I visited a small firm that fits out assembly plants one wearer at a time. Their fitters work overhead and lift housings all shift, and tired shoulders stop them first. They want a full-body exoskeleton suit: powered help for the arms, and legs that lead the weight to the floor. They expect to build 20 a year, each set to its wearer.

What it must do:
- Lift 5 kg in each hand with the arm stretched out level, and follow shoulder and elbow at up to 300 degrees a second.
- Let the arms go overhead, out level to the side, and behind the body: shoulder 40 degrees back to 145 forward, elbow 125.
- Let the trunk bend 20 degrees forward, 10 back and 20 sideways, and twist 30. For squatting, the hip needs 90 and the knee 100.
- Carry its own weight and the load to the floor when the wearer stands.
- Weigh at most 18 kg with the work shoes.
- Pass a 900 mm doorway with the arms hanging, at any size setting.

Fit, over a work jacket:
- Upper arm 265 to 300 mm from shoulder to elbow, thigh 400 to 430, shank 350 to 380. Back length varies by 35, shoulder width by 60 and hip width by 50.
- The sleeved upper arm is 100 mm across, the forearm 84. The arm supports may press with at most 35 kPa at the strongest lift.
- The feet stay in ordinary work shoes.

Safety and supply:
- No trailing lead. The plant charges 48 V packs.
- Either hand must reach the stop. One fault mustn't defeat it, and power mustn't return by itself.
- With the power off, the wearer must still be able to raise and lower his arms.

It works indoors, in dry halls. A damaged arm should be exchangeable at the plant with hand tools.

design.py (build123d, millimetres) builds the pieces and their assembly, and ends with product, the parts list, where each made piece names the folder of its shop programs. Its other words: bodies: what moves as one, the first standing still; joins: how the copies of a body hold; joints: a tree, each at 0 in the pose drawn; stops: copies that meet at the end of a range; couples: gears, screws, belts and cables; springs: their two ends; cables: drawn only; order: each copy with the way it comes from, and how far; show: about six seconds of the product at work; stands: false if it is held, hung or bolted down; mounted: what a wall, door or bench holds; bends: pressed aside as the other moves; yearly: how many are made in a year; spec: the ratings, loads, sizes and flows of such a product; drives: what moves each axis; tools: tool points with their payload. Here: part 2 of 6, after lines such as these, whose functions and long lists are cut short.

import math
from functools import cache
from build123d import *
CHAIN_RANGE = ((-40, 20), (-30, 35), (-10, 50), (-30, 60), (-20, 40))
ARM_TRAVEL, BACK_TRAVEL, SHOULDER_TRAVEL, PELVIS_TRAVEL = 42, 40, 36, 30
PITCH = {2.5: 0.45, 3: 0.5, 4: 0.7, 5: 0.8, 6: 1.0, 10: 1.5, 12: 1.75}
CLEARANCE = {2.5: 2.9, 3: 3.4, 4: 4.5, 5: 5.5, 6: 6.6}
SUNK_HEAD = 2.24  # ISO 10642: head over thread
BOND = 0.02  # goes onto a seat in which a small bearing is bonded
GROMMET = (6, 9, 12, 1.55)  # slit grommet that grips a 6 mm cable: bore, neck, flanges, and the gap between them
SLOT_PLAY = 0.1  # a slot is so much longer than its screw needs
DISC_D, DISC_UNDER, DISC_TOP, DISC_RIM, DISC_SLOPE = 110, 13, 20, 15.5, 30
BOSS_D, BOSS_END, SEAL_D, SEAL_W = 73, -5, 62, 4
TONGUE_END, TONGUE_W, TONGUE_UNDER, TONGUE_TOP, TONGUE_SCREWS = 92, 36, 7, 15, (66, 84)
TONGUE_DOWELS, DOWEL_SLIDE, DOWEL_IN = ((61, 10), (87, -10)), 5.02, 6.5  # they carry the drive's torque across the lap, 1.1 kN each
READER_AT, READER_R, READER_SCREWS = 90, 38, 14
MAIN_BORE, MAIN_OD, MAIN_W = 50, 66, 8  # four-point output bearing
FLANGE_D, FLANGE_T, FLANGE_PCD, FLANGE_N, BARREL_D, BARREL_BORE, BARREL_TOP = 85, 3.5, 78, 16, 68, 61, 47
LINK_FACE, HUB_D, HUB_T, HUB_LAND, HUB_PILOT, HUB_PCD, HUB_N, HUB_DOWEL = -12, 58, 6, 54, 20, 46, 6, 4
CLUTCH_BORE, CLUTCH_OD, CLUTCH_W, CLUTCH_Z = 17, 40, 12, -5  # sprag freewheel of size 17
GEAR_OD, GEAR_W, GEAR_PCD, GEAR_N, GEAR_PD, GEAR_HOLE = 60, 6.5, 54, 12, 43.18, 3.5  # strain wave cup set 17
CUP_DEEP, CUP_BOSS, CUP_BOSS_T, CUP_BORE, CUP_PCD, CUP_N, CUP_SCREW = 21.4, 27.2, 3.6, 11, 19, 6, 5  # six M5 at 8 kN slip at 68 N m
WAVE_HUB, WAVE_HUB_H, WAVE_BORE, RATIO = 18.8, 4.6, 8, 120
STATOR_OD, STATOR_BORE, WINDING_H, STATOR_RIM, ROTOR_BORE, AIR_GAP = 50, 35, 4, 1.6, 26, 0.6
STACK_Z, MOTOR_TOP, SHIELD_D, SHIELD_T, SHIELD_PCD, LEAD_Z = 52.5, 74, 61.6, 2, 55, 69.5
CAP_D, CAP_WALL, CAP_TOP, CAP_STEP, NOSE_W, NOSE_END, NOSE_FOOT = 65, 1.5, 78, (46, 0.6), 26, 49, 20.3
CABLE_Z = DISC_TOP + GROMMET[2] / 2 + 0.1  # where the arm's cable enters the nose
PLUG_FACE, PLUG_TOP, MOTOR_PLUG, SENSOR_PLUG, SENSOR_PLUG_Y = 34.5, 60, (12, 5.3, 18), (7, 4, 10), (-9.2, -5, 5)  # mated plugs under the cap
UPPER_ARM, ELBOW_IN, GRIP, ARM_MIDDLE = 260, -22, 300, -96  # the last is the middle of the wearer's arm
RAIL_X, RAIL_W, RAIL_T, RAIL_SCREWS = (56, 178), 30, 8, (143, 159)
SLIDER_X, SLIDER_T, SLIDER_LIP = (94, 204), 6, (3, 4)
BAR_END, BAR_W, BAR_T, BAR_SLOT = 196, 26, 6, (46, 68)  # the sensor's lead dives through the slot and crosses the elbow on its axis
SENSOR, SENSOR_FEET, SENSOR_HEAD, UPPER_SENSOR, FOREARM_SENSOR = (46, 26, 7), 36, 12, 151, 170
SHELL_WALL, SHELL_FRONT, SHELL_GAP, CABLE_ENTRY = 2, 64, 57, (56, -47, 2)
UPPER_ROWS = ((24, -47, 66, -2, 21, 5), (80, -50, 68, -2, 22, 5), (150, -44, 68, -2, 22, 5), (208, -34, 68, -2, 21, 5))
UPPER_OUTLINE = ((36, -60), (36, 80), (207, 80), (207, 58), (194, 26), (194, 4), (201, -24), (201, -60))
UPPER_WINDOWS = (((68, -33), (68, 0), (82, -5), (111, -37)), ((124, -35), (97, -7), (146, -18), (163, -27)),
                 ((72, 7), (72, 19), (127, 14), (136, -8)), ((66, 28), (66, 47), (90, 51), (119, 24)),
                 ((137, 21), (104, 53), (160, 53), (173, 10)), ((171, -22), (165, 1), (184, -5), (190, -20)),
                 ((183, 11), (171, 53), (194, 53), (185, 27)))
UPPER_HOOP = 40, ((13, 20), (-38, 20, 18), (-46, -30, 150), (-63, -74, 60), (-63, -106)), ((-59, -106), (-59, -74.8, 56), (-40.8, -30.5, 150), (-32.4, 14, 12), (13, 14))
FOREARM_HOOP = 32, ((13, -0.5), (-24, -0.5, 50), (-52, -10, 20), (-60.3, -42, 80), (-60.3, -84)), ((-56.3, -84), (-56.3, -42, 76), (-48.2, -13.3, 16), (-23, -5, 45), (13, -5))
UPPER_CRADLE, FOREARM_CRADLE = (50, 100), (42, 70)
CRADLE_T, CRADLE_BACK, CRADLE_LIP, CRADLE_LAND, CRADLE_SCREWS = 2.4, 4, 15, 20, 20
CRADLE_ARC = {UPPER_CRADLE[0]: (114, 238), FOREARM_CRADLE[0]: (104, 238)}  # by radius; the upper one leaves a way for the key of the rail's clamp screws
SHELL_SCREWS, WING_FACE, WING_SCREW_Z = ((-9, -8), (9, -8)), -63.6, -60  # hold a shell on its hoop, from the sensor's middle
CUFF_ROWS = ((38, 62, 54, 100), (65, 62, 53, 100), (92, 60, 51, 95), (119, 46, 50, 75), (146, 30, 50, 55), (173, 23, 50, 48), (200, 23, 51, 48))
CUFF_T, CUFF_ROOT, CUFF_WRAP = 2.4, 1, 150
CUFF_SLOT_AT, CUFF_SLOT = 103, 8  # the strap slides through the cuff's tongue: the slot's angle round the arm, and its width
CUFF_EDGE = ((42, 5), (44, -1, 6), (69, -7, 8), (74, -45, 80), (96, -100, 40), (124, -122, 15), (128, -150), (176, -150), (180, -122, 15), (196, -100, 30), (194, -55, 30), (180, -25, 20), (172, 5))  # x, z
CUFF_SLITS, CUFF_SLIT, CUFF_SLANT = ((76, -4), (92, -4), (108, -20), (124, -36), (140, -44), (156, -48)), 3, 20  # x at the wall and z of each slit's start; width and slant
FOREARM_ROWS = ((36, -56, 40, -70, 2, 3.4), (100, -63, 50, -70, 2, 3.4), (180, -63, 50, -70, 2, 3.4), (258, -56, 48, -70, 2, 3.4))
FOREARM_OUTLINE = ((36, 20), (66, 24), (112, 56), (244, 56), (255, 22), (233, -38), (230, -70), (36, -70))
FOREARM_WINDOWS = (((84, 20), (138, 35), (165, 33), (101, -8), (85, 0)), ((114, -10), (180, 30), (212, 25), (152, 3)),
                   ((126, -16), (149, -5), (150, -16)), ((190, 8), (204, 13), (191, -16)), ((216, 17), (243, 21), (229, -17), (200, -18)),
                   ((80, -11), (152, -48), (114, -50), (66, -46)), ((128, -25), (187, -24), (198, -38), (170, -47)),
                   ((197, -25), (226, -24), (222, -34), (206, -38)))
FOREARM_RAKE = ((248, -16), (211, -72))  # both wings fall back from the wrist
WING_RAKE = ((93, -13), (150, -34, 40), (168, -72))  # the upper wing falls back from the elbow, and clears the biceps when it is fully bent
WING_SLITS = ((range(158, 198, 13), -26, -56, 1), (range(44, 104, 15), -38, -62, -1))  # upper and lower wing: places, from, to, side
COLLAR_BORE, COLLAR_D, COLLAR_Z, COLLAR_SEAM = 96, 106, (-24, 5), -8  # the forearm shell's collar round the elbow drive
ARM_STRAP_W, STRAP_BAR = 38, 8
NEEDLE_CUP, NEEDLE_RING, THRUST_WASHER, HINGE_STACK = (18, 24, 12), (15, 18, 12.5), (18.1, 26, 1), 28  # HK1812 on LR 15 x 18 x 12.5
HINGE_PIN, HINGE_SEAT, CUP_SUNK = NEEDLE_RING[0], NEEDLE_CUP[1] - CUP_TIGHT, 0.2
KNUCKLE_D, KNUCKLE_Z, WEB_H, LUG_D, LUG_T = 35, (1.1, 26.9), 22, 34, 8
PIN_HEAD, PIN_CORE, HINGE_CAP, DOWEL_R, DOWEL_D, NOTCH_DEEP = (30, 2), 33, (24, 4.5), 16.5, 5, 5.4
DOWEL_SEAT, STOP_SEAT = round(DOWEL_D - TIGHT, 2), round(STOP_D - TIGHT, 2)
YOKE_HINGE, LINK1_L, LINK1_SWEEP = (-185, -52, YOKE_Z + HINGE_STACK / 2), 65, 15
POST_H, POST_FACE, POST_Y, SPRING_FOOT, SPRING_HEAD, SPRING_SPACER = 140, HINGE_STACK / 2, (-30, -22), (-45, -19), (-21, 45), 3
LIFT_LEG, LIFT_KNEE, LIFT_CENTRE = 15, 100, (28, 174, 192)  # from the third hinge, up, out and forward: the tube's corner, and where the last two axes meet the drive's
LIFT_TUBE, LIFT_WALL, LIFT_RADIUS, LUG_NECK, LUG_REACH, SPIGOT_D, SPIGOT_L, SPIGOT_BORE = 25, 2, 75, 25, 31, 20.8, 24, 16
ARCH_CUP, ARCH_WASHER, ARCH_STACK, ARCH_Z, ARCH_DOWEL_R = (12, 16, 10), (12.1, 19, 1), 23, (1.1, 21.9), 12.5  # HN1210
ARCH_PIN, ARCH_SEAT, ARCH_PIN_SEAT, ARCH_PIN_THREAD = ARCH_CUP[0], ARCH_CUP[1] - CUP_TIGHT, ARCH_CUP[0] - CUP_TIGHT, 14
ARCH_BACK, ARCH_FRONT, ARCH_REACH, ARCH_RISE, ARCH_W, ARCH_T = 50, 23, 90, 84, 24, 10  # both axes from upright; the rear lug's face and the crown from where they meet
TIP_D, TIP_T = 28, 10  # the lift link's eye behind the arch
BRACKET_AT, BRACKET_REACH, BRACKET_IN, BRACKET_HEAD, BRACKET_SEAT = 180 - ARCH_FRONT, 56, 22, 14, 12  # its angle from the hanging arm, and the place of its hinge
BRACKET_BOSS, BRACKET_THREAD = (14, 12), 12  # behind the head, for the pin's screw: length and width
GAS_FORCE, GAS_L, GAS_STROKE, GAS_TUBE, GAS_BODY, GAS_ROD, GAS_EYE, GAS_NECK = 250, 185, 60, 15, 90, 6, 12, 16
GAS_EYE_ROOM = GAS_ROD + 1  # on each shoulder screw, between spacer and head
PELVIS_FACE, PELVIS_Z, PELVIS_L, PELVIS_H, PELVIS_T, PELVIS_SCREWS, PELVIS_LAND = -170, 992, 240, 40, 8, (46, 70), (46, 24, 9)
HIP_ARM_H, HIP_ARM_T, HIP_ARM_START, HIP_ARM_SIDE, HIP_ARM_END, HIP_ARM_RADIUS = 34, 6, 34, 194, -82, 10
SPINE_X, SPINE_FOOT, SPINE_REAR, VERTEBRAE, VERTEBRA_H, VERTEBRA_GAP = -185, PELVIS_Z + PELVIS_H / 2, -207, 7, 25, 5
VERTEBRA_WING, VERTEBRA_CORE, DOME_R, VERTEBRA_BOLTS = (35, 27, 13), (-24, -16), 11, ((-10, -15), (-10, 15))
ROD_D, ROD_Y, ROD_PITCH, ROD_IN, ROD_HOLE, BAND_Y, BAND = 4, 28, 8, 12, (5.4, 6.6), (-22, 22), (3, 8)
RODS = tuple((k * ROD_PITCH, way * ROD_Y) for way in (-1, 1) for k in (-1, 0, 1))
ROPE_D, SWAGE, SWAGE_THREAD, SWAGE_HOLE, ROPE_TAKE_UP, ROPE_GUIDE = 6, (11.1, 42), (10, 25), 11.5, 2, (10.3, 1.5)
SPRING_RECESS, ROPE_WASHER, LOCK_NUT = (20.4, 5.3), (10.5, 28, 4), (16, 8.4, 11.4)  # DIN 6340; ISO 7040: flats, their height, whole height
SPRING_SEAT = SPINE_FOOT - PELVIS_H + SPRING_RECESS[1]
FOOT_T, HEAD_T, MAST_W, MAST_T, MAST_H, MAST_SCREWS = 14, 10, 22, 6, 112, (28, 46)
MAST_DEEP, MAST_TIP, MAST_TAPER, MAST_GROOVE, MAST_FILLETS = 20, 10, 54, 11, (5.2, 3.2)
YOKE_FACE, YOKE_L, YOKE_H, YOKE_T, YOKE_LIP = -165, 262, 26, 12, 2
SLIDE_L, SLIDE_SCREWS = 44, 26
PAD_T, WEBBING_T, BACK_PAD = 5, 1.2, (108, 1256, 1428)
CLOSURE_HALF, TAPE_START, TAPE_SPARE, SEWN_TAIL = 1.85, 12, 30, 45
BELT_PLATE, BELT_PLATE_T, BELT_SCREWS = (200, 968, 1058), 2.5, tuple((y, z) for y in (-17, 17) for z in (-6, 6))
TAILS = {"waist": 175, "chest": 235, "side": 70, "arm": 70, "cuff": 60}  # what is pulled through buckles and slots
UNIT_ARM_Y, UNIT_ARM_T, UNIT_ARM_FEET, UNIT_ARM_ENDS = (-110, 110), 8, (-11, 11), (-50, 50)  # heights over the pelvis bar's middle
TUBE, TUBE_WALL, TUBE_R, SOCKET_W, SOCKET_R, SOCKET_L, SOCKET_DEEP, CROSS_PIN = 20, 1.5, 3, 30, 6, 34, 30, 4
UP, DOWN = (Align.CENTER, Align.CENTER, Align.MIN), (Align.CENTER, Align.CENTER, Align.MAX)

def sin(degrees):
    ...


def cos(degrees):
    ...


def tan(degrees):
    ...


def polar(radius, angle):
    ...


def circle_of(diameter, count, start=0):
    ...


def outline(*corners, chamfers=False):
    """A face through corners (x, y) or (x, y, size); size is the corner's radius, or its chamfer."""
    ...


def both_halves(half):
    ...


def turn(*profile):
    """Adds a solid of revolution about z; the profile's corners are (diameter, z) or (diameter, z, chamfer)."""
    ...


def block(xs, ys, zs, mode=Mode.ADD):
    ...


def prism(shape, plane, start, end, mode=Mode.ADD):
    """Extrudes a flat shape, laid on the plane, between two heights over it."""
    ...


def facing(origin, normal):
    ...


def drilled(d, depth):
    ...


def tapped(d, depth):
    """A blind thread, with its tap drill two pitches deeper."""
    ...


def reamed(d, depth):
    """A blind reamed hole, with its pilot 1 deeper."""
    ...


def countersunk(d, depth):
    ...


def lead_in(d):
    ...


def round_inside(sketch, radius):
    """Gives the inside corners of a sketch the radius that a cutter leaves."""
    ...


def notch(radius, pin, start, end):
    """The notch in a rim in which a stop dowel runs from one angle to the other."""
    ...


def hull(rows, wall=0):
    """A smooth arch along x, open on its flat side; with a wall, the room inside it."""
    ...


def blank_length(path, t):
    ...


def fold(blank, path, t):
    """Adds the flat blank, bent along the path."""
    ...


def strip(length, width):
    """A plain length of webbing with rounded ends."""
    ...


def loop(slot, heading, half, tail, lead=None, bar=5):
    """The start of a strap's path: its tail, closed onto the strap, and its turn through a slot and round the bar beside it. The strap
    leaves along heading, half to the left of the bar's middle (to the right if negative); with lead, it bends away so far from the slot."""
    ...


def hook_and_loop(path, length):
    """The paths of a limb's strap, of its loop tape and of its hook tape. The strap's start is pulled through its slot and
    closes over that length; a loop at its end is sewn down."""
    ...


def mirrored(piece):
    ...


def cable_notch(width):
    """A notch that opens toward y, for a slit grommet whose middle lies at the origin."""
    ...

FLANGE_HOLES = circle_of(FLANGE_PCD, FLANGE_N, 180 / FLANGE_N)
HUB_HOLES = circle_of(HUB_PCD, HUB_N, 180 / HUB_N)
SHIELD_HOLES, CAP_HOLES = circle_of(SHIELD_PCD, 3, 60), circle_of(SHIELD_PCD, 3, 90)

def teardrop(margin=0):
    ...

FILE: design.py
def cap_outline(wall):
    with BuildSketch() as sketch:
        Circle(CAP_D / 2 - wall)
        add(outline((0, wall - NOSE_W / 2 - 3), (NOSE_END - wall, wall - NOSE_W / 2, 5 - wall), (NOSE_END - wall, NOSE_W / 2 - wall, 5 - wall), (0, NOSE_W / 2 + 3 - wall)))
        round_inside(sketch, 5 + wall)
    return sketch.sketch


@cache
def make_motor_cap():
    with BuildPart() as cap:
        prism(cap_outline(0), Plane.XY, NOSE_FOOT, CAP_TOP)
        prism(outline((NOSE_END - 9, CAP_TOP + 1), (NOSE_END + 1, CAP_TOP + 1), (NOSE_END + 1, CAP_TOP - 16)), Plane.XZ, -NOSE_W, NOSE_W, Mode.SUBTRACT)
        chamfer(cap.faces().sort_by(Axis.Z)[-1].edges(), 0.9)
        with BuildPart(mode=Mode.SUBTRACT):
            prism(cap_outline(CAP_WALL), Plane.XY, NOSE_FOOT, MOTOR_TOP + SHIELD_T)
            prism(outline((NOSE_END - 11.5, CAP_TOP + 1), (NOSE_END + 1, CAP_TOP + 1), (NOSE_END + 1, CAP_TOP - 20)), Plane.XZ, -NOSE_W, NOSE_W, Mode.SUBTRACT)
        with Locations((0, 0, BARREL_TOP + 0.3)):
            drilled(BARREL_D + 0.8, BARREL_TOP)
        with Locations((0, 0, DISC_TOP + FLANGE_T + 0.4)):
            drilled(FLANGE_D + 0.8, FLANGE_T + 1)
        with Locations((0, 0, CAP_TOP)):
            drilled(CAP_STEP[0], CAP_STEP[1])
        with Locations([(*p, DISC_TOP + FLANGE_T + 3.5) for p in FLANGE_HOLES]):
            drilled(7, 4)
        with Locations([(*p, CAP_TOP) for p in CAP_HOLES]):
            countersunk(2.5, 4)
        prism(Pos(0, CABLE_Z) * cable_notch(GROMMET[1]).rotate(Axis.Z, 180), Plane.YZ, NOSE_END - CAP_WALL, NOSE_END, Mode.SUBTRACT)
    return cap.part


@cache
def make_circular_spline():
    with BuildPart() as ring:
        turn((1.002 * GEAR_PD, 0), (GEAR_OD, 0, 0.6), (GEAR_OD, GEAR_W, 0.6), (1.002 * GEAR_PD, GEAR_W))  # the fine teeth are drawn as smooth faces
        with Locations(circle_of(GEAR_PCD, GEAR_N)):
            Hole(GEAR_HOLE / 2)
    return ring.part


@cache
def make_flexspline():
    d, t, low = 0.993 * GEAR_PD, 0.5, -CUP_DEEP
    with BuildPart() as cup:
        turn((CUP_BORE, low), (CUP_BOSS, low), (CUP_BOSS, low + t / 2), (d - t, low + t / 2, 2), (d - t, -t), (d, 0), (d, GEAR_W), (d - 3 * t, GEAR_W),
             (d - 3 * t, low + 1.5 * t, 1.7), (CUP_BOSS, low + 1.5 * t), (CUP_BOSS, low + CUP_BOSS_T), (CUP_BORE, low + CUP_BOSS_T))
        with Locations(circle_of(CUP_PCD, CUP_N)):
            Hole(CLEARANCE[CUP_SCREW] / 2)
    return cup.part


@cache
def make_wave_generator():
    d, race, top = 0.95 * GEAR_PD, 0.82 * GEAR_PD, GEAR_W - 0.3  # its ellipse of a few tenths isn't drawn
    with BuildPart() as plug:
        turn((WAVE_BORE, 0), (d, 0), (d, top), (race + 2.4, top), (race + 2.4, GEAR_W / 2), (race - 2.4, GEAR_W / 2), (race - 2.4, top), (WAVE_HUB, top),
             (WAVE_HUB, GEAR_W + WAVE_HUB_H), (WAVE_BORE, GEAR_W + WAVE_HUB_H))
        with Locations([(*p, GEAR_W / 2) for p in circle_of(race, 23)]):
            Sphere(1.5)
        with Locations([facing((*polar(WAVE_HUB / 2, a), GEAR_W + WAVE_HUB_H / 2), (*polar(1, a), 0)) for a in (0, -90)]):
            drilled(3, WAVE_HUB / 2 - 2)
    return plug.part


@cache
def make_stator_stack(length):
    with BuildPart() as stack:
        turn((STATOR_BORE, 0), (STATOR_OD, 0), (STATOR_OD, length), (STATOR_BORE, length))
        with PolarLocations(STATOR_BORE / 2, 18):
            Box(2.4, 1.2, length, align=UP, mode=Mode.SUBTRACT)
    return stack.part


@cache
def make_stator_windings(length):
    inner, outer = STATOR_BORE + 2.6, STATOR_OD - 2 * STATOR_RIM
    with BuildPart() as windings:
        turn((inner, 0), (outer, 0), (outer, -WINDING_H, 1.2), (inner, -WINDING_H, 1.2))
        turn((inner, length), (outer, length), (outer, length + WINDING_H, 1.2), (inner, length + WINDING_H, 1.2))
        with Locations((0, 0, -WINDING_H), (0, 0, length + WINDING_H)):
            with PolarLocations((inner + outer) / 4, 18):
                Box(7, 0.8, 1.5 * WINDING_H, mode=Mode.SUBTRACT)
    return windings.part


@cache
def make_hall_board(length):
    top = length + WINDING_H
    with BuildPart() as board:
        turn((STATOR_BORE + 0.8, top), (STATOR_OD - 4, top), (STATOR_OD - 4, top + 1.2), (STATOR_BORE + 0.8, top + 1.2))
        with PolarLocations(STATOR_BORE / 2 + 0.65, 3, -12, 36):
            with Locations((0, 0, top + 1)):
                Box(1, 2.8, WINDING_H + 0.8, align=DOWN)
        with Locations((21, 0, top)):
            Box(2, 9, 2.4, align=UP)
    return board.part


@cache
def make_rotor(length):
    outer = STATOR_BORE - 2 * AIR_GAP
    with BuildPart() as rotor:
        turn((ROTOR_BORE, -2), (outer, -2), (outer, length + 2), (ROTOR_BORE, length + 2))
        with PolarLocations(outer / 2, 20):
            Box(4, 0.5, 3 * length, mode=Mode.SUBTRACT)
    return rotor.part


@cache
def make_main_bearing_outer_ring():
    middle = (MAIN_BORE + MAIN_OD) / 2
    with BuildPart() as ring:
        turn((middle + 2.4, 0, 0.3), (MAIN_OD, 0, 0.3), (MAIN_OD, MAIN_W, 0.3), (middle + 2.4, MAIN_W, 0.3))
        with Locations((0, 0, MAIN_W / 2)):
            Torus(middle / 2, 2)  # the row of balls
    return ring.part


@cache
def make_main_bearing_inner_ring():
    middle = (MAIN_BORE + MAIN_OD) / 2
    with BuildPart() as ring:
        turn((MAIN_BORE, 0, 0.3), (middle - 2.4, 0, 0.3), (middle - 2.4, MAIN_W, 0.3), (MAIN_BORE, MAIN_W, 0.3))
        with Locations((0, 0, MAIN_W / 2)):
            Torus(middle / 2, 2.05, mode=Mode.SUBTRACT)
    return ring.part


@cache
def make_freewheel_outer_ring():
    with BuildPart() as ring:
        turn((24.1, 0.5), (33, 0.5), (33, 0), (CLUTCH_OD, 0, 0.5), (CLUTCH_OD, CLUTCH_W, 0.5), (33, CLUTCH_W), (33, CLUTCH_W - 0.5), (24.1, CLUTCH_W - 0.5))
        prism(outline((17, -3), (19, -3), (18, 3)), Plane.XY, CLUTCH_W - 0.2, CLUTCH_W, Mode.SUBTRACT)  # points the way in which the inner ring drives the outer
    return ring.part


@cache
def make_lip_seal():
    with BuildPart() as seal:
        turn((SEAL_D, 0), (SEAL_D, SEAL_W, 0.3), (SEAL_D - 2, SEAL_W), (SEAL_D - 2, 1), (HUB_LAND + 3, 1), (HUB_LAND + 1.6, 3), (HUB_LAND, 2.6), (HUB_LAND + 1.6, 0))
    return seal.part


@cache
def make_o_ring():
    with BuildPart() as ring:
        Torus((63 + 1.5) / 2, 0.75)
    return ring.part


@cache
def make_encoder_reader():
    with BuildPart() as reader:
        prism(outline((HUB_D / 2 + 3.5, -10), (READER_R + 5, -10, 1), (READER_R + 5, 10, 1), (HUB_D / 2 + 3.5, 10)), Plane.XY, BOSS_END - 6, BOSS_END)
        with Locations([facing((READER_R, way * READER_SCREWS / 2, BOSS_END - 6), (0, 0, -1)) for way in (-1, 1)]):
            countersunk(2.5, 6)
    return reader.part


@cache
def make_plug_holder():
    low = BARREL_TOP + 1
    with BuildPart() as holder:  # a saddle on the motor housing
        block((GEAR_OD / 2 - 3, PLUG_FACE), (SENSOR_PLUG_Y[0] - 2, SENSOR_PLUG_Y[2] + 2), (low, PLUG_TOP))
        with Locations((0, 0, PLUG_TOP)):
            drilled(GEAR_OD, PLUG_TOP - low)
    return holder.part


@cache
def make_plug(size):
    """A mated pair, of which one half is bonded to the holder."""
    deep, wide, long = size
    with BuildPart() as plug:
        prism(bar_outline((0, deep), wide, wide / 4), Plane.XY, -long / 2, 0)
        prism(bar_outline((0.5, deep - 0.5), wide - 1, wide / 5), Plane.XY, -long, -long / 2)
    return plug.part


@cache
def make_lead_clip():
    with BuildPart() as clip:
        turn((0, 0), (12, 0), (12, 1), (0, 1))
        block((-1.5, 1.5), (-3, 3), (1, 5))
        block((-1.5, 1.5), (-1.8, 1.8), (1.8, 4.2), Mode.SUBTRACT)
    return clip.part


# ================================================================ arms
def hub_face(z):
    """Pilot, dowel hole and screw holes of a link on a drive's output hub; z is the link's far face."""
    with Locations(facing((0, 0, z), (0, 0, -1))):
        drilled(HUB_PILOT, LINK_FACE - z)
    with Locations(facing((HUB_PCD / 2, 0, z), (0, 0, -1))):
        drilled(HUB_DOWEL, LINK_FACE - z)
    with Locations([facing((*p, z), (0, 0, -1)) for p in HUB_HOLES]):
        countersunk(4, LINK_FACE - z)


def bar_outline(xs, width, radius):
    return outline((xs[0], -width / 2, radius), (xs[1], -width / 2, radius), (xs[1], width / 2, radius), (xs[0], width / 2, radius))


RAIL_UNDER = TONGUE_UNDER - RAIL_T
SLIDER_UNDER = RAIL_UNDER - SLIDER_T
BAR_UNDER = LINK_FACE - BAR_T


@cache
def make_arm_rail():
    with BuildPart() as rail:
        prism(bar_outline(RAIL_X, RAIL_W, 4), Plane.XY, RAIL_UNDER, TONGUE_UNDER)
        with Locations([facing((x, 0, RAIL_UNDER), (0, 0, -1)) for x in TONGUE_SCREWS]):
            countersunk(5, RAIL_T)
        with Locations([facing((UPPER_SENSOR + way * SENSOR_FEET / 2, 0, RAIL_UNDER), (0, 0, -1)) for way in (-1, 1)]):
            countersunk(4, RAIL_T)
        with Locations([(x, 0, TONGUE_UNDER) for x in RAIL_SCREWS]):
            drilled(5, RAIL_T)
        with Locations([(*p, TONGUE_UNDER) for p in TONGUE_DOWELS]):
            drilled(DOWEL_SLIDE, RAIL_T)
    return rail.part


def slot_between(start, end, d=5):
    """A slot along x whose ends stop screws of that size at start and end."""
    with BuildSketch() as sketch:
        with Locations(((start + end) / 2, 0)):
            SlotOverall(end - start + d + SLOT_PLAY, CLEARANCE[d])
    return sketch.sketch


@cache
def make_arm_slider():
    channel = RAIL_W + 0.2
    with BuildPart() as slider:
        prism(bar_outline(SLIDER_X, channel + 2 * SLIDER_LIP[0], 1.5), Plane.XY, SLIDER_UNDER, RAIL_UNDER + SLIDER_LIP[1])
        block(SLIDER_X, (-channel / 2, channel / 2), (RAIL_UNDER, TONGUE_UNDER), Mode.SUBTRACT)
        prism(slot_between(RAIL_SCREWS[0] - ARM_TRAVEL, RAIL_SCREWS[1]), Plane.XY, SLIDER_UNDER, RAIL_UNDER, Mode.SUBTRACT)
        with Locations([(UPPER_ARM - x, 0, RAIL_UNDER) for x in TONGUE_SCREWS]):
            countersunk(5, SLIDER_T)
        with Locations([(UPPER_ARM - x, -y, RAIL_UNDER) for x, y in TONGUE_DOWELS]):
            drilled(DOWEL_SLIDE, SLIDER_T)
    return slider.part


@cache
def make_forearm_bar():
    with BuildSketch() as plan:
        Circle(HUB_D / 2)
        add(bar_outline((0, BAR_END), BAR_W, 4))
        round_inside(plan, 6)
    with BuildPart() as bar:
        prism(plan.sketch, Plane.XY, BAR_UNDER, LINK_FACE)
        hub_face(BAR_UNDER)
        prism(bar_outline(BAR_SLOT, 9, 4.2), Plane.XY, BAR_UNDER, LINK_FACE, Mode.SUBTRACT)
        prism(bar_outline((BAR_SLOT[1] + 6, FOREARM_SENSOR - SENSOR[0] / 2 - 3), BAR_W - 14, 4.2), Plane.XY, LINK_FACE - 2.5, LINK_FACE, Mode.SUBTRACT)
        with Locations([facing((FOREARM_SENSOR + way * SENSOR_FEET / 2, 0, BAR_UNDER), (0, 0, -1)) for way in (-1, 1)]):
            countersunk(4, BAR_T)
    return bar.part


@cache
def make_force_sensor():
    length, width, height = SENSOR
    with BuildPart() as sensor:  # a bridge on two feet, loaded in its middle
        block((-length / 2, length / 2), (-width / 2, width / 2), (0, height - 1))
        block((-10, 10), (-width / 2, width / 2), (0, height))
        block((-13, 13), (-width / 2, width / 2), (0, 1), Mode.SUBTRACT)
        with Locations([(way * x / 2, 0, height) for x in (SENSOR_FEET, SENSOR_HEAD) for way in (-1, 1)]):
            drilled(4, height)
    return sensor.part


def hoop(width, outside, inside):
    """Its x runs across the arm and its y along it, so that it serves both sides."""
    top, thick = outside[0][1], outside[0][1] - inside[-1][1]
    prism(outline(*outside, *inside), Plane.XZ, -width / 2, width / 2)
    with Locations([(0, way * SENSOR_HEAD / 2, top) for way in (-1, 1)]):
        countersunk(4, thick)
    with Locations([(y, x, top) for x, y in SHELL_SCREWS]):
        drilled(3, thick)
    with Locations([facing((outside[-1][0], way * CRADLE_SCREWS / 2, outside[-1][1] + CRADLE_LAND / 2), (-1, 0, 0)) for way in (-1, 1)]):
        drilled(4, inside[0][0] - outside[-1][0])


@cache
def make_upper_arm_hoop():
    with BuildPart() as piece:
        hoop(*UPPER_HOOP)
    return piece.part


@cache
def make_forearm_hoop():
    with BuildPart() as piece:
        hoop(*FOREARM_HOOP)
        with Locations(facing((FOREARM_HOOP[1][-1][0], 0, WING_SCREW_Z), (-1, 0, 0))):
            drilled(3, 5)
    return piece.part


def cradle_lips(radius):
    """Where each lip leaves a cradle's wall, and its heading: along the strap, which runs on from it to touch the limb."""
    wall = radius + PAD_T + CRADLE_T / 2
    inward = math.degrees(math.acos((radius + WEBBING_T / 2 + CLOSURE_HALF) / wall))
    return [(polar(wall, angle), angle + way * (90 + inward)) for angle, way in zip(CRADLE_ARC[radius], (-1, 1))]


def cradle(radius, length):
    """Its origin lies in the middle of the limb, and its axes are those of its hoop."""
    inner, back, band = radius + PAD_T, -radius - PAD_T - CRADLE_BACK, ARM_STRAP_W / 2 + STRAP_BAR
    wedge = outline((0, 0), *[polar(3 * inner, a) for a in (CRADLE_ARC[radius][0], 180, CRADLE_ARC[radius][1])])

    def wall(shift):
        with BuildSketch() as section:
            with Locations((-shift, 0)):
                Circle(inner + CRADLE_T)
            Circle(inner, mode=Mode.SUBTRACT)
            add(wedge, mode=Mode.INTERSECT)
        return section.sketch

    with BuildPart() as piece:
        prism(wall(0), Plane.XZ, -length / 2, length / 2)
        fillet(piece.edges().filter_by(lambda edge: abs(edge.length - CRADLE_T) < 0.01), 3)
        prism(wall(CRADLE_BACK - CRADLE_T - 0.2), Plane.XZ, -band, band)  # a thicker band takes the strap's pull
        block((back, back + CRADLE_BACK - 1), (-ARM_STRAP_W / 2, ARM_STRAP_W / 2), (-CRADLE_LAND / 2, CRADLE_LAND / 2))
        for (x, z), heading in cradle_lips(radius):
            lip = Plane((x, 0, z), (cos(heading), 0, sin(heading)), (-sin(heading), 0, cos(heading)))
            prism(outline(*both_halves(((-1, band), (CRADLE_LIP, band, 5)))), lip, -CRADLE_T / 2, CRADLE_T / 2)
            prism(bar_outline((CRADLE_LIP - STRAP_BAR - 4, CRADLE_LIP - STRAP_BAR), ARM_STRAP_W + 3, 1.4), lip, -CRADLE_T, CRADLE_T, Mode.SUBTRACT)
        with Locations([facing((-inner, way * CRADLE_SCREWS / 2, 0), (1, 0, 0)) for way in (-1, 1)]):
            countersunk(4, CRADLE_BACK)
            Cylinder(SUNK_HEAD * 2, 1, align=UP, mode=Mode.SUBTRACT)
    return piece.part


@cache
def make_upper_arm_cradle():
    return cradle(*UPPER_CRADLE)


@cache
def make_forearm_cradle():
    return cradle(*FOREARM_CRADLE)


def arm_pad_path(radius):
    middle, flat, (start, end) = radius + PAD_T / 2, 3.2, CRADLE_ARC[radius]
    half = (end - start) / 2 - math.degrees(flat / radius)
    at = lambda angle, along: tuple(Vector(middle, along).rotate(Axis.Z, angle))[:2]
    return at((start + end) / 2 - half, -flat), (*at((start + end) / 2 - half, middle * tan(half)), radius), at((start + end) / 2 + half, flat)


def arm_pad_blank(radius, length):
    return bar_outline((0, blank_length(arm_pad_path(radius), PAD_T)), length, 3)


@cache
def make_upper_arm_pad():
    with BuildPart() as pad:
        fold(arm_pad_blank(*UPPER_CRADLE), arm_pad_path(UPPER_CRADLE[0]), PAD_T)
    return pad.part


@cache
def make_forearm_pad():
    with BuildPart() as pad:
        fold(arm_pad_blank(*FOREARM_CRADLE), arm_pad_path(FOREARM_CRADLE[0]), PAD_T)
    return pad.part


def hoop_seat(x, width, outside, top):
    """The pad by which a shell is screwed to its hoop, and the room that the hoop takes."""
    (far, seat), (outer, end) = outside[0], outside[-1]
    block((x - 15, x + 15), (-far - 1, far), (seat - 1, top))
    prism(outline((far + 0.3, seat), *[(y - 0.3, *rest) for y, *rest in outside[1:-2]], *outside[-2:], (far + 0.3, end)), Plane.YZ, x - width / 2 - 0.3, x + width / 2 + 0.3, Mode.SUBTRACT)
    with Locations([(x + along, y, top) for along, y in SHELL_SCREWS]):
        countersunk(3, top - seat)


UPPER_PAD, FOREARM_PAD = 22.5, 2.5  # tops of the pads over the sensors


def round_the_arm(x, radius, angle):
    return Vector(x, radius * sin(angle), ARM_MIDDLE + radius * cos(angle))


def cuff_section(x, root, radius, lies_on):
    middle, start = radius + CUFF_T / 2, Vector(x, root, CUFF_ROOT)
    wrap = Edge.make_three_point_arc(*[round_the_arm(x, middle, a) for a in (lies_on, (lies_on + CUFF_WRAP) / 2, CUFF_WRAP)])
    reach = (wrap @ 0 - start).length
    line = Wire([Edge.make_bezier(start, start - Vector(0, 0, 0.7 * reach), wrap @ 0 - (wrap % 0) * 0.3 * reach, wrap @ 0), wrap])
    stations = [(line @ (k / 20), (line % (k / 20)).cross(Vector(1, 0, 0))) for k in range(21)]
    inner, outer = [Edge.make_spline([p + n * way * CUFF_T / 2 for p, n in stations], parameters=list(range(21))) for way in (-1, 1)]
    return Wire([inner, Edge.make_line(inner @ 1, outer @ 1), outer, Edge.make_line(outer @ 0, inner @ 0)])

def lamella_cuff():
    """The front half of the arm's clasp: the strap holds its tongue down, and the lamellae spring to the arm's shape."""
    with BuildPart() as cuff:
        add(Solid.make_loft([cuff_section(*row) for row in CUFF_ROWS]))
        prism(outline(*CUFF_EDGE), Plane.XZ, -80, 0, Mode.INTERSECT)
        for x, start in CUFF_SLITS:
            ends = [(x - z * tan(CUFF_SLANT), z) for z in (start, ARM_MIDDLE - 4)]
            prism(outline(*[(*p, 0.6) for p in ends], *[(s + CUFF_SLIT, z, 0.6) for s, z in ends[::-1]]), Plane.XZ, -80, 0, Mode.SUBTRACT)
        tongue = Plane(round_the_arm(UPPER_SENSOR, UPPER_CRADLE[0], CUFF_SLOT_AT), (1, 0, 0), (0, sin(CUFF_SLOT_AT), cos(CUFF_SLOT_AT)))
        prism(bar_outline((-ARM_STRAP_W / 2 - 2, ARM_STRAP_W / 2 + 2), CUFF_SLOT, 2), tongue, -CUFF_T, 2 * CUFF_T, Mode.SUBTRACT)
    return cuff.part


@cache
def make_right_upper_arm_shell():
    cuff, hoop_room = lamella_cuff(), [UPPER_SENSOR + way * (UPPER_HOOP[0] / 2 + 0.3) for way in (-1, 1)]
    roots = [row[:2] for row in CUFF_ROWS[2:-1]]
    with BuildPart() as shell:
        add(hull(UPPER_ROWS))
        add(hull(UPPER_ROWS, SHELL_WALL + 0.5), mode=Mode.SUBTRACT)
        block((30, 208), (SHELL_FRONT - 4, SHELL_FRONT), (-3, 13))  # the flat wall from which the cuff springs
        prism(outline(*roots, (200, SHELL_FRONT - 1), (roots[0][0], SHELL_FRONT - 1)), Plane.XY, -3, CUFF_T - 3)  # a web carries the root where it falls back
        block((0, 220), (SHELL_FRONT, 90), (-9, 30), Mode.SUBTRACT)
        prism(outline(*UPPER_OUTLINE), Plane.XY, -30, 30, Mode.INTERSECT)
        Cylinder(SHELL_GAP, 80, mode=Mode.SUBTRACT)
        prism(teardrop(1.5), Plane.XY, -9, TONGUE_TOP + 1.5, Mode.SUBTRACT)
        for window in UPPER_WINDOWS:
            prism(outline(*[(*p, 0.8) for p in window]), Plane.XY, 6, 30, Mode.SUBTRACT)
        hoop_seat(UPPER_SENSOR, *UPPER_HOOP[:2], UPPER_PAD)
        block(hoop_room, (-60, -20), (-9, 8), Mode.SUBTRACT)  # the hoop leaves through the rear wall
        prism(Pos(CABLE_ENTRY[0], CABLE_ENTRY[2]) * cable_notch(12).rotate(Axis.Z, 180), Plane.XZ, 38, 60, Mode.SUBTRACT)  # the elbow's cable is laid in here
        add(cuff)
    return shell.part


@cache
def make_left_upper_arm_shell():
    return mirrored(make_right_upper_arm_shell())


@cache
def make_right_forearm_shell():
    with BuildPart() as shell:
        add(hull(FOREARM_ROWS))
        add(hull(FOREARM_ROWS, SHELL_WALL), mode=Mode.SUBTRACT)
        prism(outline(*FOREARM_OUTLINE), Plane.XY, -90, 10, Mode.INTERSECT)
        prism(outline(*FOREARM_RAKE, (270, FOREARM_RAKE[1][1]), (270, FOREARM_RAKE[0][1])), Plane.XZ, -70, 70, Mode.SUBTRACT)
        prism(outline(*WING_RAKE, (0, WING_RAKE[-1][1]), (0, WING_RAKE[0][1])), Plane.XZ, -70, -10, Mode.SUBTRACT)
        for window in FOREARM_WINDOWS:
            prism(outline(*[(*p, 0.8) for p in window]), Plane.XY, -30, 10, Mode.SUBTRACT)
        for xs, high, low, side in WING_SLITS:  # slanted slits part the wings into lamellae
            for x in xs:
                prism(outline((x, high), (x + 2.5, high), (x + 16.5, low), (x + 14, low)), Plane.XZ, -70 * side, -30 * side, Mode.SUBTRACT)
        turn((0, COLLAR_Z[0]), (COLLAR_D, COLLAR_Z[0]), (COLLAR_D, COLLAR_SEAM - 1), (COLLAR_D - 2, COLLAR_SEAM), (COLLAR_D, COLLAR_SEAM + 1), (COLLAR_D, COLLAR_Z[1]), (0, COLLAR_Z[1]))
        with Locations((0, 0, COLLAR_Z[1])):
            drilled(COLLAR_BORE, 90)
        block((0, 60), (-BAR_W / 2 - 1, BAR_W / 2 + 1), (-40, LINK_FACE + 6), Mode.SUBTRACT)
        block((FOREARM_SENSOR - 6, FOREARM_SENSOR + 6), (WING_FACE, WING_FACE + 4), (WING_SCREW_Z - 7, WING_SCREW_Z + 6))
        hoop_seat(FOREARM_SENSOR, *FOREARM_HOOP[:2], FOREARM_PAD)
        with Locations(facing((FOREARM_SENSOR, WING_FACE, WING_SCREW_Z), (0, -1, 0))):
            countersunk(3, 4)
    return shell.part


@cache
def make_left_forearm_shell():
    return mirrored(make_right_forearm_shell())


def lip_loops(radius):
    """A strap's loops round the bars of a cradle's outer and inner lip, each with the angle at which it meets the limb."""
    reach = CRADLE_LIP - STRAP_BAR - 1.5
    return [(loop((x + reach * cos(heading), z + reach * sin(heading)), heading, way * CLOSURE_HALF, 2 * STRAP_BAR, bar=STRAP_BAR - 1), heading - way * 90)
            for ((x, z), heading), way in zip(cradle_lips(radius), (-1, 1))]


def arm_strap_paths(radius):
    """From a cradle's inner lip round the limb to its outer lip."""
    (outer, last), (inner, first) = lip_loops(radius)
    half = (last + 360 - first) / 6
    round_the_limb = [(*polar((radius + WEBBING_T / 2) / cos(half), first + k * half), radius - 8) for k in (1, 3, 5)]
    return hook_and_loop((*inner, *round_the_limb, *outer[::-1]), TAILS["arm"])


def cuff_strap_paths(radius):
    """From the upper cradle's inner lip over the cuff's tongue, in through its slot, and under the lamellae to the outer lip."""
    (outer, last), (inner, first) = lip_loops(radius)
    on_arm, on_cuff = radius + WEBBING_T / 2, radius + CUFF_T + WEBBING_T / 2
    in_cuff = on_arm - 2 * WEBBING_T  # its sewn tail lies between it and the lamellae
    tongue, over, through, free = 90 - CUFF_WRAP - 5, 90 - CUFF_SLOT_AT - 5, 90 - CUFF_SLOT_AT + 5, last - 30
    tangent = lambda r, angle, along: tuple(Vector(r, along).rotate(Axis.Z, angle))[:2]
    corner = lambda r, angle, next_r, next_angle: tangent(r, angle, (next_r - r * cos(next_angle - angle)) / sin(next_angle - angle))
    path = (*inner, (*corner(on_arm, first, on_cuff, tongue), radius - 20), (*corner(on_cuff, tongue, on_cuff, over), radius + CUFF_T),
            (*tangent(on_cuff, over, 2), 2), (*tangent(in_cuff, through, -2), 2),
            (*corner(in_cuff, through, in_cuff, free), in_cuff - WEBBING_T / 2), (*corner(in_cuff, free, on_arm, last), 15), *outer[::-1])
    return hook_and_loop(path, TAILS["cuff"])


UPPER_STRAP_PATHS, FOREARM_STRAP_PATHS = cuff_strap_paths(UPPER_CRADLE[0]), arm_strap_paths(FOREARM_CRADLE[0])


def webbing(path, width):
    with BuildPart() as strap:
        fold(strip(blank_length(path, WEBBING_T), width), path, WEBBING_T)
    return strap.part


@cache
def make_tape(path, width):
    """Hook tape or loop tape, as it lies on its strap."""
    with BuildPart() as tape:
        fold(bar_outline((0, blank_length(path, WEBBING_T)), width, 0), path, WEBBING_T)
    return tape.part


@cache
def make_upper_arm_strap():
    return webbing(UPPER_STRAP_PATHS[0], ARM_STRAP_W)


@cache
def make_forearm_strap():
    return webbing(FOREARM_STRAP_PATHS[0], ARM_STRAP_W)


@cache
def make_insert():
    with BuildPart() as insert:
        turn((4, -6), (5, -6), (5, 0), (4, 0))
    return insert.part


# ================================================================ shoulder chain
KNUCKLE_H = KNUCKLE_Z[1] - KNUCKLE_Z[0]


def bearing_seats(plane, *sweeps, overhung=False, seat=HINGE_SEAT, ends=KNUCKLE_Z, dowel=DOWEL_R):
    """The bore of a hinge's boss, and the notches in which the stop dowel runs; under an overhang the cup's own rounded edge leads it in."""
    with Locations(plane.offset(ends[1])):
        drilled(seat, ends[1] - ends[0])
        if not overhung:
            lead_in(seat)
    with Locations(plane.offset(ends[0]).reverse()):
        lead_in(seat)
    for start, end in sweeps:
        prism(notch(dowel, DOWEL_D, start, end), plane, ends[0], ends[0] + NOTCH_DEEP, Mode.SUBTRACT)


def lug_holes(plane, dowel):
    """The pin's hole in a lug, and the hole for its stop dowel; plane is the lug's face."""
    with Locations(plane):
        drilled(HINGE_PIN, LUG_T)
        with Locations(polar(DOWEL_R, dowel)):
            drilled(DOWEL_SEAT, LUG_T)


def keyhole(width, length):
    """A boss seen along its axis, with a web that leaves it along x."""
    with BuildSketch() as sketch:
        Circle(KNUCKLE_D / 2)
        add(outline((0, -width / 2), (length, -width / 2), (length, width / 2), (0, width / 2)))
        round_inside(sketch, 5.5)
    return sketch.sketch


@cache
def make_hinge_pin():
    shank, (head, high) = HINGE_PIN - 0.015, PIN_HEAD
    with BuildPart() as pin:
        turn((0, 0.5 - LUG_T), (shank, 0.5 - LUG_T, 0.5), (shank, HINGE_STACK), (head, HINGE_STACK), (head, HINGE_STACK + high, 0.8), (0, HINGE_STACK + high))
        with Locations(facing((0, 0, 0.5 - LUG_T), (0, 0, -1))):
            drilled(6, 13)
            drilled(6 - PITCH[6], PIN_CORE)
    return pin.part


@cache
def make_arch_pin():
    lower, upper = ARCH_PIN_THREAD - TIP_T, ARCH_STACK - ARCH_PIN_THREAD
    with BuildPart() as pin:  # a length of h6 shaft, tapped in its soft core at both ends
        turn((6, -TIP_T), (ARCH_PIN, -TIP_T, 0.5), (ARCH_PIN, ARCH_STACK, 0.5), (6, ARCH_STACK), (6, upper), (6 - PITCH[6], upper), (6 - PITCH[6], lower), (6, lower))
    return pin.part


@cache
def make_bracket_pin():
    with BuildPart() as pin:  # a length of h6 shaft; its screw runs through it into the bracket
        turn((CLEARANCE[6], -BRACKET_SEAT), (ARCH_PIN, -BRACKET_SEAT, 0.5), (ARCH_PIN, ARCH_STACK, 0.5), (CLEARANCE[6], ARCH_STACK))
    return pin.part


@cache
def make_hinge_cap():
    d, high = HINGE_CAP
    with BuildPart() as cap:  # its screw draws the pin, the bearings' inner rings and their spacer against the lug
        turn((0, 0), (d, 0), (d, high, 1.5), (0, high))
        with Locations((0, 0, high)):
            countersunk(6, high)
    return cap.part


@cache
def make_hinge_spacer():
    bore, outside, length = HINGE_PIN + 0.1, NEEDLE_RING[1] - 0.2, HINGE_STACK - 2 * NEEDLE_RING[2]
    with BuildPart() as spacer:
        turn((bore, 0), (outside, 0, 0.2), (outside, length, 0.2), (bore, length))
    return spacer.part


@cache
def make_needle_cup(bore, outside, width):
    with BuildPart() as cup:  # the needles are drawn as one sleeve
        turn((bore + 1, 0), (outside, 0, 0.5), (outside, width, 0.5), (bore + 1, width), (bore + 1, width - 1.2), (bore + 0.03, width - 1.2), (bore + 0.03, 1.2), (bore + 1, 1.2))
    return cup.part


SLIDE_FACE = YOKE_FACE - YOKE_HINGE[0]


@cache
def make_yoke_slide():
    corner = (SLIDE_FACE - 7, SLIDE_L / 2)
    tangent = polar(KNUCKLE_D / 2, math.degrees(math.atan2(corner[1], corner[0]) + math.acos(KNUCKLE_D / 2 / math.hypot(*corner))))
    with BuildSketch() as plan:
        Circle(KNUCKLE_D / 2)
        add(outline(*both_halves(((0, 0), tangent, corner, (SLIDE_FACE, SLIDE_L / 2)))))
    with BuildPart() as slide:
        prism(plan.sketch, Plane.XY, (HINGE_STACK - WEB_H) / 2, (HINGE_STACK + WEB_H) / 2)
        with Locations((0, 0, KNUCKLE_Z[0])):
            Cylinder(KNUCKLE_D / 2, KNUCKLE_H, align=UP)
        bearing_seats(Plane.XY, *[sorted(way * (90 + LINK1_SWEEP - q) for q in CHAIN_RANGE[0]) for way in (-1, 1)])
        with Locations([facing((SLIDE_FACE, way * SLIDE_SCREWS / 2, HINGE_STACK / 2), (1, 0, 0)) for way in (-1, 1)]):
            tapped(5, 9)
    return slide.part


@cache
def make_swing_link():
    with BuildSketch() as plan:
        with Locations((0, -LINK1_L / 2)):
            SlotCenterToCenter(LINK1_L, LUG_D, rotation=90)
    with BuildPart() as link:
        prism(plan.sketch, Plane.XY, 0, LUG_T)
        lug_holes(Plane.XY.offset(LUG_T), -90)
        lug_holes(Plane((0, -LINK1_L, LUG_T)), 90)
    return link.part


LIFT_HINGE = Plane((POST_FACE, 0, POST_H), x_dir=(0, 0, 1), z_dir=(-1, 0, 0))
EAR_FACE = POST_FACE - 2 * SPRING_SPACER - GAS_EYE_ROOM


@cache
def make_right_post():
    half, (outer, inner), ear = WEB_H / 2, POST_Y, 6.5
    y, z = SPRING_FOOT
    with BuildSketch() as side:
        add(outline((0, KNUCKLE_Z[0]), (0, KNUCKLE_Z[1]), (inner, KNUCKLE_Z[1]), (inner, POST_H - 38, 12), (0, POST_H - 14), (-8, POST_H - 6), (outer, POST_H - 32, 20), (outer, KNUCKLE_Z[0])))
        with Locations((0, POST_H)):
            Circle(KNUCKLE_D / 2)
        round_inside(side, 5.5)
    lug = outline((y - ear, z - ear, ear), (y + 5, z - ear, ear), (inner, KNUCKLE_Z[0], 5.5), (0, KNUCKLE_Z[0]), (0, KNUCKLE_Z[1]), (outer, KNUCKLE_Z[1]), (outer, 8, 12), (y - ear, z + 4, ear))
    with BuildPart() as post:
        prism(side.sketch, Plane.YZ, -half, half)
        prism(lug, Plane.YZ, -half, EAR_FACE)
        prism(keyhole(WEB_H, -outer).rotate(Axis.Z, -90), Plane.XY, *KNUCKLE_Z)
        with Locations(LIFT_HINGE.offset(KNUCKLE_Z[0])):
            Cylinder(KNUCKLE_D / 2, KNUCKLE_H, align=UP)
        bearing_seats(Plane.XY, [90 - LINK1_SWEEP - q for q in CHAIN_RANGE[1][::-1]], overhung=True)
        bearing_seats(LIFT_HINGE, [q + ROOT_DOWEL for q in CHAIN_RANGE[2]])
        with Locations(facing((EAR_FACE, *SPRING_FOOT), (1, 0, 0))):
            drilled(5, half + EAR_FACE)
    return post.part


@cache
def make_left_post():
    return mirrored(make_right_post())


# The arch's x is forward and its z up, from the point on the drive's axis at which both its hinges aim.
ARCH_REAR = Plane(Rot(0, -ARCH_BACK, 0) * Pos(0, 0, ARCH_REACH) * Rot(180, 0, 0))
ARCH_TOP = Plane(Rot(0, ARCH_FRONT, 0) * Pos(0, 0, BRACKET_REACH))
# The lift link's x is up, its y outward and its z forward. It is a tube with one bend, and a lug at each end.
LIFT_ROOT = Plane((0, 0, -LUG_T / 2), x_dir=(1, 0, 0), z_dir=(0, 0, -1))
LIFT_TIP = Plane(Plane(LIFT_CENTRE, x_dir=(0, 0, 1), z_dir=(1, 0, 0)).location * ARCH_REAR.location)
TIP_DOWEL = 180 - sum(CHAIN_RANGE[3]) / 2  # off the middle, so that one arch serves both sides
ROOT_DOWEL = -math.degrees(math.atan2(LIFT_KNEE, LIFT_LEG))
LIFT_CORNER = Vector(LIFT_LEG, LIFT_KNEE)


def lug_plane(face, thick):
    """A lug's own axes: x along its spigot toward the tube's corner, z across its hinge."""
    middle = face.offset(-thick / 2).origin
    return Plane(middle, LIFT_CORNER - middle, (LIFT_CORNER - middle).cross(face.z_dir))


ROOT_LUG, TIP_LUG = lug_plane(LIFT_ROOT, LUG_T), lug_plane(LIFT_TIP, TIP_T)
TIP_CRANK = TIP_LUG.y_dir.get_angle(LIFT_TIP.z_dir)
LUG_PIN_X = LUG_REACH + SPIGOT_L / 2


def lug_spigot():
    """The end of a lug that is bonded and pinned in the lift link's tube."""
    rod_along_x(SPIGOT_D, LUG_REACH, LUG_REACH + SPIGOT_L)
    with Locations(facing((LUG_REACH + SPIGOT_L, 0, 0), (1, 0, 0))):
        drilled(SPIGOT_BORE, SPIGOT_L)
    with Locations(facing((LUG_PIN_X, LIFT_TUBE / 2, 0), (0, 1, 0))):
        drilled(CROSS_PIN, LIFT_TUBE)


@cache
def make_root_lug():
    """It serves the other side when turned over."""
    eye, stop = [ROOT_LUG.to_local_coords(p) for p in (Vector(*SPRING_HEAD), LIFT_ROOT.from_local_coords(polar(DOWEL_R, ROOT_DOWEL)))]
    way, ear, half = math.copysign(1, eye.Z), 6.5, LIFT_TUBE / 2
    with BuildSketch() as plan:
        add(outline(*both_halves(((-LUG_D / 2, LUG_D / 2, LUG_D / 2), (LUG_REACH, LUG_D / 2, 4)))))
        add(outline((0, 0), (0, way * LUG_D / 2), (eye.X - 14, eye.Z + way * ear, 20), (eye.X + ear, eye.Z + way * ear, ear), (eye.X + ear, eye.Z - way * ear, ear),
                    (LUG_REACH, eye.Z - way * ear, 2.1), (LUG_REACH, 0)))
    with BuildPart() as lug:
        prism(plan.sketch, Plane.XZ, -LUG_T / 2, LUG_T / 2)
        prism(outline(*both_halves(((LUG_NECK - 6, LUG_T / 2), (LUG_NECK, LUG_T / 2, 5.2), (LUG_NECK, half), (LUG_REACH, half)))), Plane.XY, -half, half)
        lug_spigot()
        for at, d in ((Vector(), HINGE_PIN), (stop, DOWEL_SEAT), (eye, 5)):
            with Locations(facing((at.X, LUG_T / 2, at.Z), (0, 1, 0))):
                drilled(d, LUG_T)
    return lug.part


@cache
def make_tip_lug():
    """Its eye is cranked off the spigot, and has a stop dowel's hole for each side."""
    face = Plane((0, 0, 0), polar(1, TIP_CRANK), polar(1, TIP_CRANK + 90)).offset(TIP_T / 2)
    stop = face.to_local_coords(TIP_LUG.to_local_coords(LIFT_TIP.from_local_coords(polar(ARCH_DOWEL_R, TIP_DOWEL))))
    half, rim = LIFT_TUBE / 2, TIP_D / 2
    on_eye = lambda along, under: tuple(face.from_local_coords((along, 0, -under)))[:2]
    crest = on_eye((half - face.origin.Y) / sin(TIP_CRANK), 0)
    with BuildPart() as lug:
        prism(outline(on_eye(-rim - 1, 0), crest, (LUG_REACH, half), (LUG_REACH, -half), (LUG_NECK, -half, 8), (*on_eye(rim + 3, TIP_T), 6), on_eye(-rim - 1, TIP_T)), Plane.XY, -rim, rim)
        prism(outline(*both_halves(((-rim, rim, rim), (2 * LUG_REACH, rim)))), face, -2 * LIFT_TUBE, 1, Mode.INTERSECT)
        with BuildPart(mode=Mode.SUBTRACT):  # its back is rounded toward the tube
            block((rim + 3, LUG_REACH), (-half - 1, 0), (-rim - 1, rim + 1))
            prism(outline(*both_halves(((-half, rim, 11), (half, rim)))), Plane.YZ, 0, LUG_REACH, Mode.SUBTRACT)
        lug_spigot()
        with Locations(face):
            drilled(ARCH_PIN_SEAT, TIP_T)
            lead_in(ARCH_PIN_SEAT)
            with Locations([(stop.X, way * stop.Y) for way in (-1, 1)]):
                drilled(DOWEL_SEAT, TIP_T)
    return lug.part


def lift_link_line():
    """The tube's middle: straight, bend, straight."""
    start, end = [lug.from_local_coords((LUG_REACH, 0, 0)) for lug in (ROOT_LUG, TIP_LUG)]
    cut = LIFT_RADIUS * tan(ROOT_LUG.x_dir.get_angle(-TIP_LUG.x_dir) / 2)
    before, after = [LIFT_CORNER - lug.x_dir * cut for lug in (ROOT_LUG, TIP_LUG)]
    return [Edge.make_line(start, before), Edge.make_tangent_arc(before, ROOT_LUG.x_dir, after), Edge.make_line(after, end)]


@cache
def make_right_lift_link():
    with BuildPart() as link:
        with BuildSketch(facing(ROOT_LUG.from_local_coords((LUG_REACH, 0, 0)), ROOT_LUG.x_dir)):
            Circle(LIFT_TUBE / 2)
            Circle(LIFT_TUBE / 2 - LIFT_WALL, mode=Mode.SUBTRACT)
        sweep(path=Wire(lift_link_line()))
        with Locations([facing(lug.from_local_coords((LUG_PIN_X, 0, 0)), lug.y_dir) for lug in (ROOT_LUG, TIP_LUG)]):
            Cylinder(CROSS_PIN / 2, LIFT_TUBE + 1, mode=Mode.SUBTRACT)
    return link.part


@cache
def make_left_lift_link():
    return mirrored(make_right_lift_link())


@cache
def make_shoulder_arch():
    """A flat bar that is level at its crown and slopes down to the front and the rear, with a boss under each end."""
    rim, (near, far) = ARCH_W / 2, ARCH_Z

    def end(plane, way, outer, inner):
        """From the crown round one boss to the underside; way leads from the boss along the bar."""
        under = outer + math.copysign(ARCH_T, inner - outer)
        at = lambda along, height: tuple(plane.from_local_coords((way * along, 0, height)))[::2]
        knee = lambda height, level: at((level - at(0, height)[1]) / (way * plane.x_dir.Z), height)
        return [(*knee(outer, ARCH_RISE), 14 + ARCH_T), at(-rim - 1, outer), at(-rim - 1, inner), (*at(rim, inner), 2), (*at(rim, under), 5.5), (*knee(under, ARCH_RISE - ARCH_T), 14)]

    with BuildSketch() as corners:
        add(bar_outline((0, ARCH_W), 2 * ARCH_W, 0))
        Circle(rim, mode=Mode.SUBTRACT)
    with BuildPart() as arch:
        prism(outline(*end(ARCH_REAR, 1, near, far), *end(ARCH_TOP, -1, far, near)[::-1]), Plane.XZ, -rim, rim)
        prism(corners.sketch.rotate(Axis.Z, 180), ARCH_REAR, 0, ARCH_STACK, Mode.SUBTRACT)
        prism(corners.sketch, ARCH_TOP, 0, ARCH_STACK, Mode.SUBTRACT)
        sizes = {"seat": ARCH_SEAT, "ends": ARCH_Z, "dowel": ARCH_DOWEL_R}
        bearing_seats(ARCH_REAR, [TIP_DOWEL + q for q in CHAIN_RANGE[3]], overhung=True, **sizes)
        bearing_seats(ARCH_TOP, [BRACKET_DOWEL + 90 + q for q in CHAIN_RANGE[4]], **sizes)
    return arch.part


BRACKET_LUG = Plane((BRACKET_REACH, 0, -BRACKET_IN), x_dir=(0, 0, -1), z_dir=(1, 0, 0))
BRACKET_DOWEL = -90 - sum(CHAIN_RANGE[4]) / 2


@cache
def make_drive_bracket():
    half, back, edge, (long, wide) = ARCH_DOWEL_R + 4.5, BRACKET_REACH - BRACKET_HEAD, BRACKET_IN + LINK_FACE, BRACKET_BOSS
    with BuildSketch() as plan:
        Circle(HUB_D / 2)
        add(outline(*both_halves(((0, BAR_W / 2), (back, BAR_W / 2), (back + 4, half), (BRACKET_REACH, half)))))
        round_inside(plan, 5.5)
    with BuildPart() as bracket:
        prism(outline(*both_halves(((-edge, half), (2, half, 6), (edge, 7, 12)))), BRACKET_LUG, -BRACKET_HEAD, 0)
        prism(plan.sketch, Plane.XY, -BRACKET_IN - edge, LINK_FACE, Mode.INTERSECT)
        prism(plan.sketch, Plane.XY, LINK_FACE - LUG_T, LINK_FACE)
        prism(outline(*both_halves(((back - long, wide / 2, 3), (back, wide / 2, 5.2), (back, wide / 2 + 5.5), (back + 1, wide / 2 + 5.5)))), Plane.XY, -BRACKET_IN - wide / 2, LINK_FACE - LUG_T)
        hub_face(LINK_FACE - LUG_T)
        with Locations(BRACKET_LUG):
            drilled(ARCH_PIN + BOND, BRACKET_SEAT)
            lead_in(ARCH_PIN + BOND)
            with Locations([polar(ARCH_DOWEL_R, way * BRACKET_DOWEL) for way in (-1, 1)]):
                reamed(DOWEL_SEAT, LUG_T)  # a stop dowel's hole for each side
        with Locations(BRACKET_LUG.offset(-BRACKET_SEAT)):
            tapped(6, BRACKET_THREAD)
    return bracket.part


def gas_eye(x, shank_to):
    with Locations((x, 0, 0)):
        Cylinder(GAS_EYE / 2, GAS_ROD)
    block((x, shank_to), (-3, 3), (-GAS_ROD / 2, GAS_ROD / 2))
    with Locations((x, 0, 0)):
        Hole(3.05)


def rod_along_x(d, start, end, mode=Mode.ADD):
    add(Solid.make_cylinder(d / 2, end - start, facing((start, 0, 0), (1, 0, 0))), mode=mode)


@cache
def make_gas_spring(length):
    """Pushed in to that length between its eyes."""
    with BuildPart() as spring:
        rod_along_x(GAS_TUBE, GAS_NECK, GAS_NECK + GAS_BODY)
        rod_along_x(GAS_ROD, GAS_NECK, length - GAS_NECK + 1)
        gas_eye(0, GAS_NECK)
        gas_eye(length, length - GAS_NECK)
    return spring.part


# ================================================================ spine and pelvis, in the product's axes
REARWARD = Plane((0, 0, 0), x_dir=(0, 1, 0), z_dir=(1, 0, 0))  # its x is the product's y, its y is up
LAND_FACE = PELVIS_FACE + PELVIS_LAND[2]


def end_block(front):
    """The plan of the blocks at both ends of the spine."""
    return outline(*both_halves(((front, 35), (SPINE_X - 8, 35, 6), (SPINE_REAR, 28, 4))))


def spine_holes(z, way):
    """Holes for the end vertebra's bolts in the face at z, and for the bands' pegs."""
    with Locations([facing((SPINE_X + x, y, z), (0, 0, way)) for x, y in VERTEBRA_BOLTS]):
        drilled(4, FOOT_T if way > 0 else HEAD_T + MAST_FILLETS[1])
    with Locations([facing((SPINE_REAR, y, z - way * HEAD_T / 2), (-1, 0, 0)) for y in BAND_Y]):
        tapped(5, 10)


@cache
def make_pelvis_bar():
    rear, low, channel, half = PELVIS_FACE - PELVIS_T, PELVIS_Z - PELVIS_H / 2, HIP_ARM_H + 0.3, ROPE_WASHER[1] / 2
    with BuildSketch() as plan:
        add(end_block(rear + 1))
        add(outline((rear, -60), (PELVIS_FACE, -60), (PELVIS_FACE, 60), (rear, 60)))
        round_inside(plan, 5.5)
    with BuildSketch() as boss:  # round the rope's lower terminal, as wide as its washer
        with Locations((SPINE_X, 0)):
            Circle(half)
        add(outline(*both_halves(((PELVIS_FACE, 2 * half), (rear, 2 * half), (rear, half, 5.5), (SPINE_X, half)))))
    with BuildPart() as bar:
        block((rear, PELVIS_FACE + 4), (-PELVIS_L / 2, PELVIS_L / 2), (low, SPINE_FOOT))
        block((PELVIS_FACE, 0), (-PELVIS_L / 2, PELVIS_L / 2), (PELVIS_Z - channel / 2, PELVIS_Z + channel / 2), Mode.SUBTRACT)
        prism(plan.sketch, Plane.XY, SPINE_FOOT - FOOT_T, SPINE_FOOT)
        prism(boss.sketch, Plane.XY, low, SPINE_FOOT - FOOT_T)
        prism(Pos(0, PELVIS_Z) * bar_outline((-PELVIS_LAND[0] / 2, PELVIS_LAND[0] / 2), PELVIS_LAND[1], 5), REARWARD, PELVIS_FACE, LAND_FACE)
        for way in (-1, 1):
            ends = sorted((way * PELVIS_SCREWS[0], way * (PELVIS_SCREWS[1] + PELVIS_TRAVEL)))
            prism(Pos(0, PELVIS_Z) * slot_between(*ends), REARWARD, SPINE_REAR, PELVIS_FACE, Mode.SUBTRACT)
        with Locations([facing((PELVIS_FACE, y, PELVIS_Z + h), (1, 0, 0)) for y in UNIT_ARM_Y for h in UNIT_ARM_FEET]):
            countersunk(4, PELVIS_T)
        with Locations([facing((LAND_FACE, y, PELVIS_Z + h), (1, 0, 0)) for y, h in BELT_SCREWS]):
            tapped(4, 9)
        with Locations((SPINE_X, 0, SPINE_FOOT)):
            drilled(SWAGE_HOLE, SPINE_FOOT - SPRING_SEAT - ROPE_GUIDE[1])
            drilled(ROPE_GUIDE[0], PELVIS_H)
            lead_in(SWAGE_HOLE)
        with Locations(facing((SPINE_X, 0, low), (0, 0, -1))):
            drilled(*SPRING_RECESS)
            lead_in(SPRING_RECESS[0])
        with Locations([(SPINE_X + x, y, SPINE_FOOT) for x, y in RODS]):
            drilled(ROD_D + 0.1, ROD_IN)
        spine_holes(SPINE_FOOT, 1)
    return bar.part
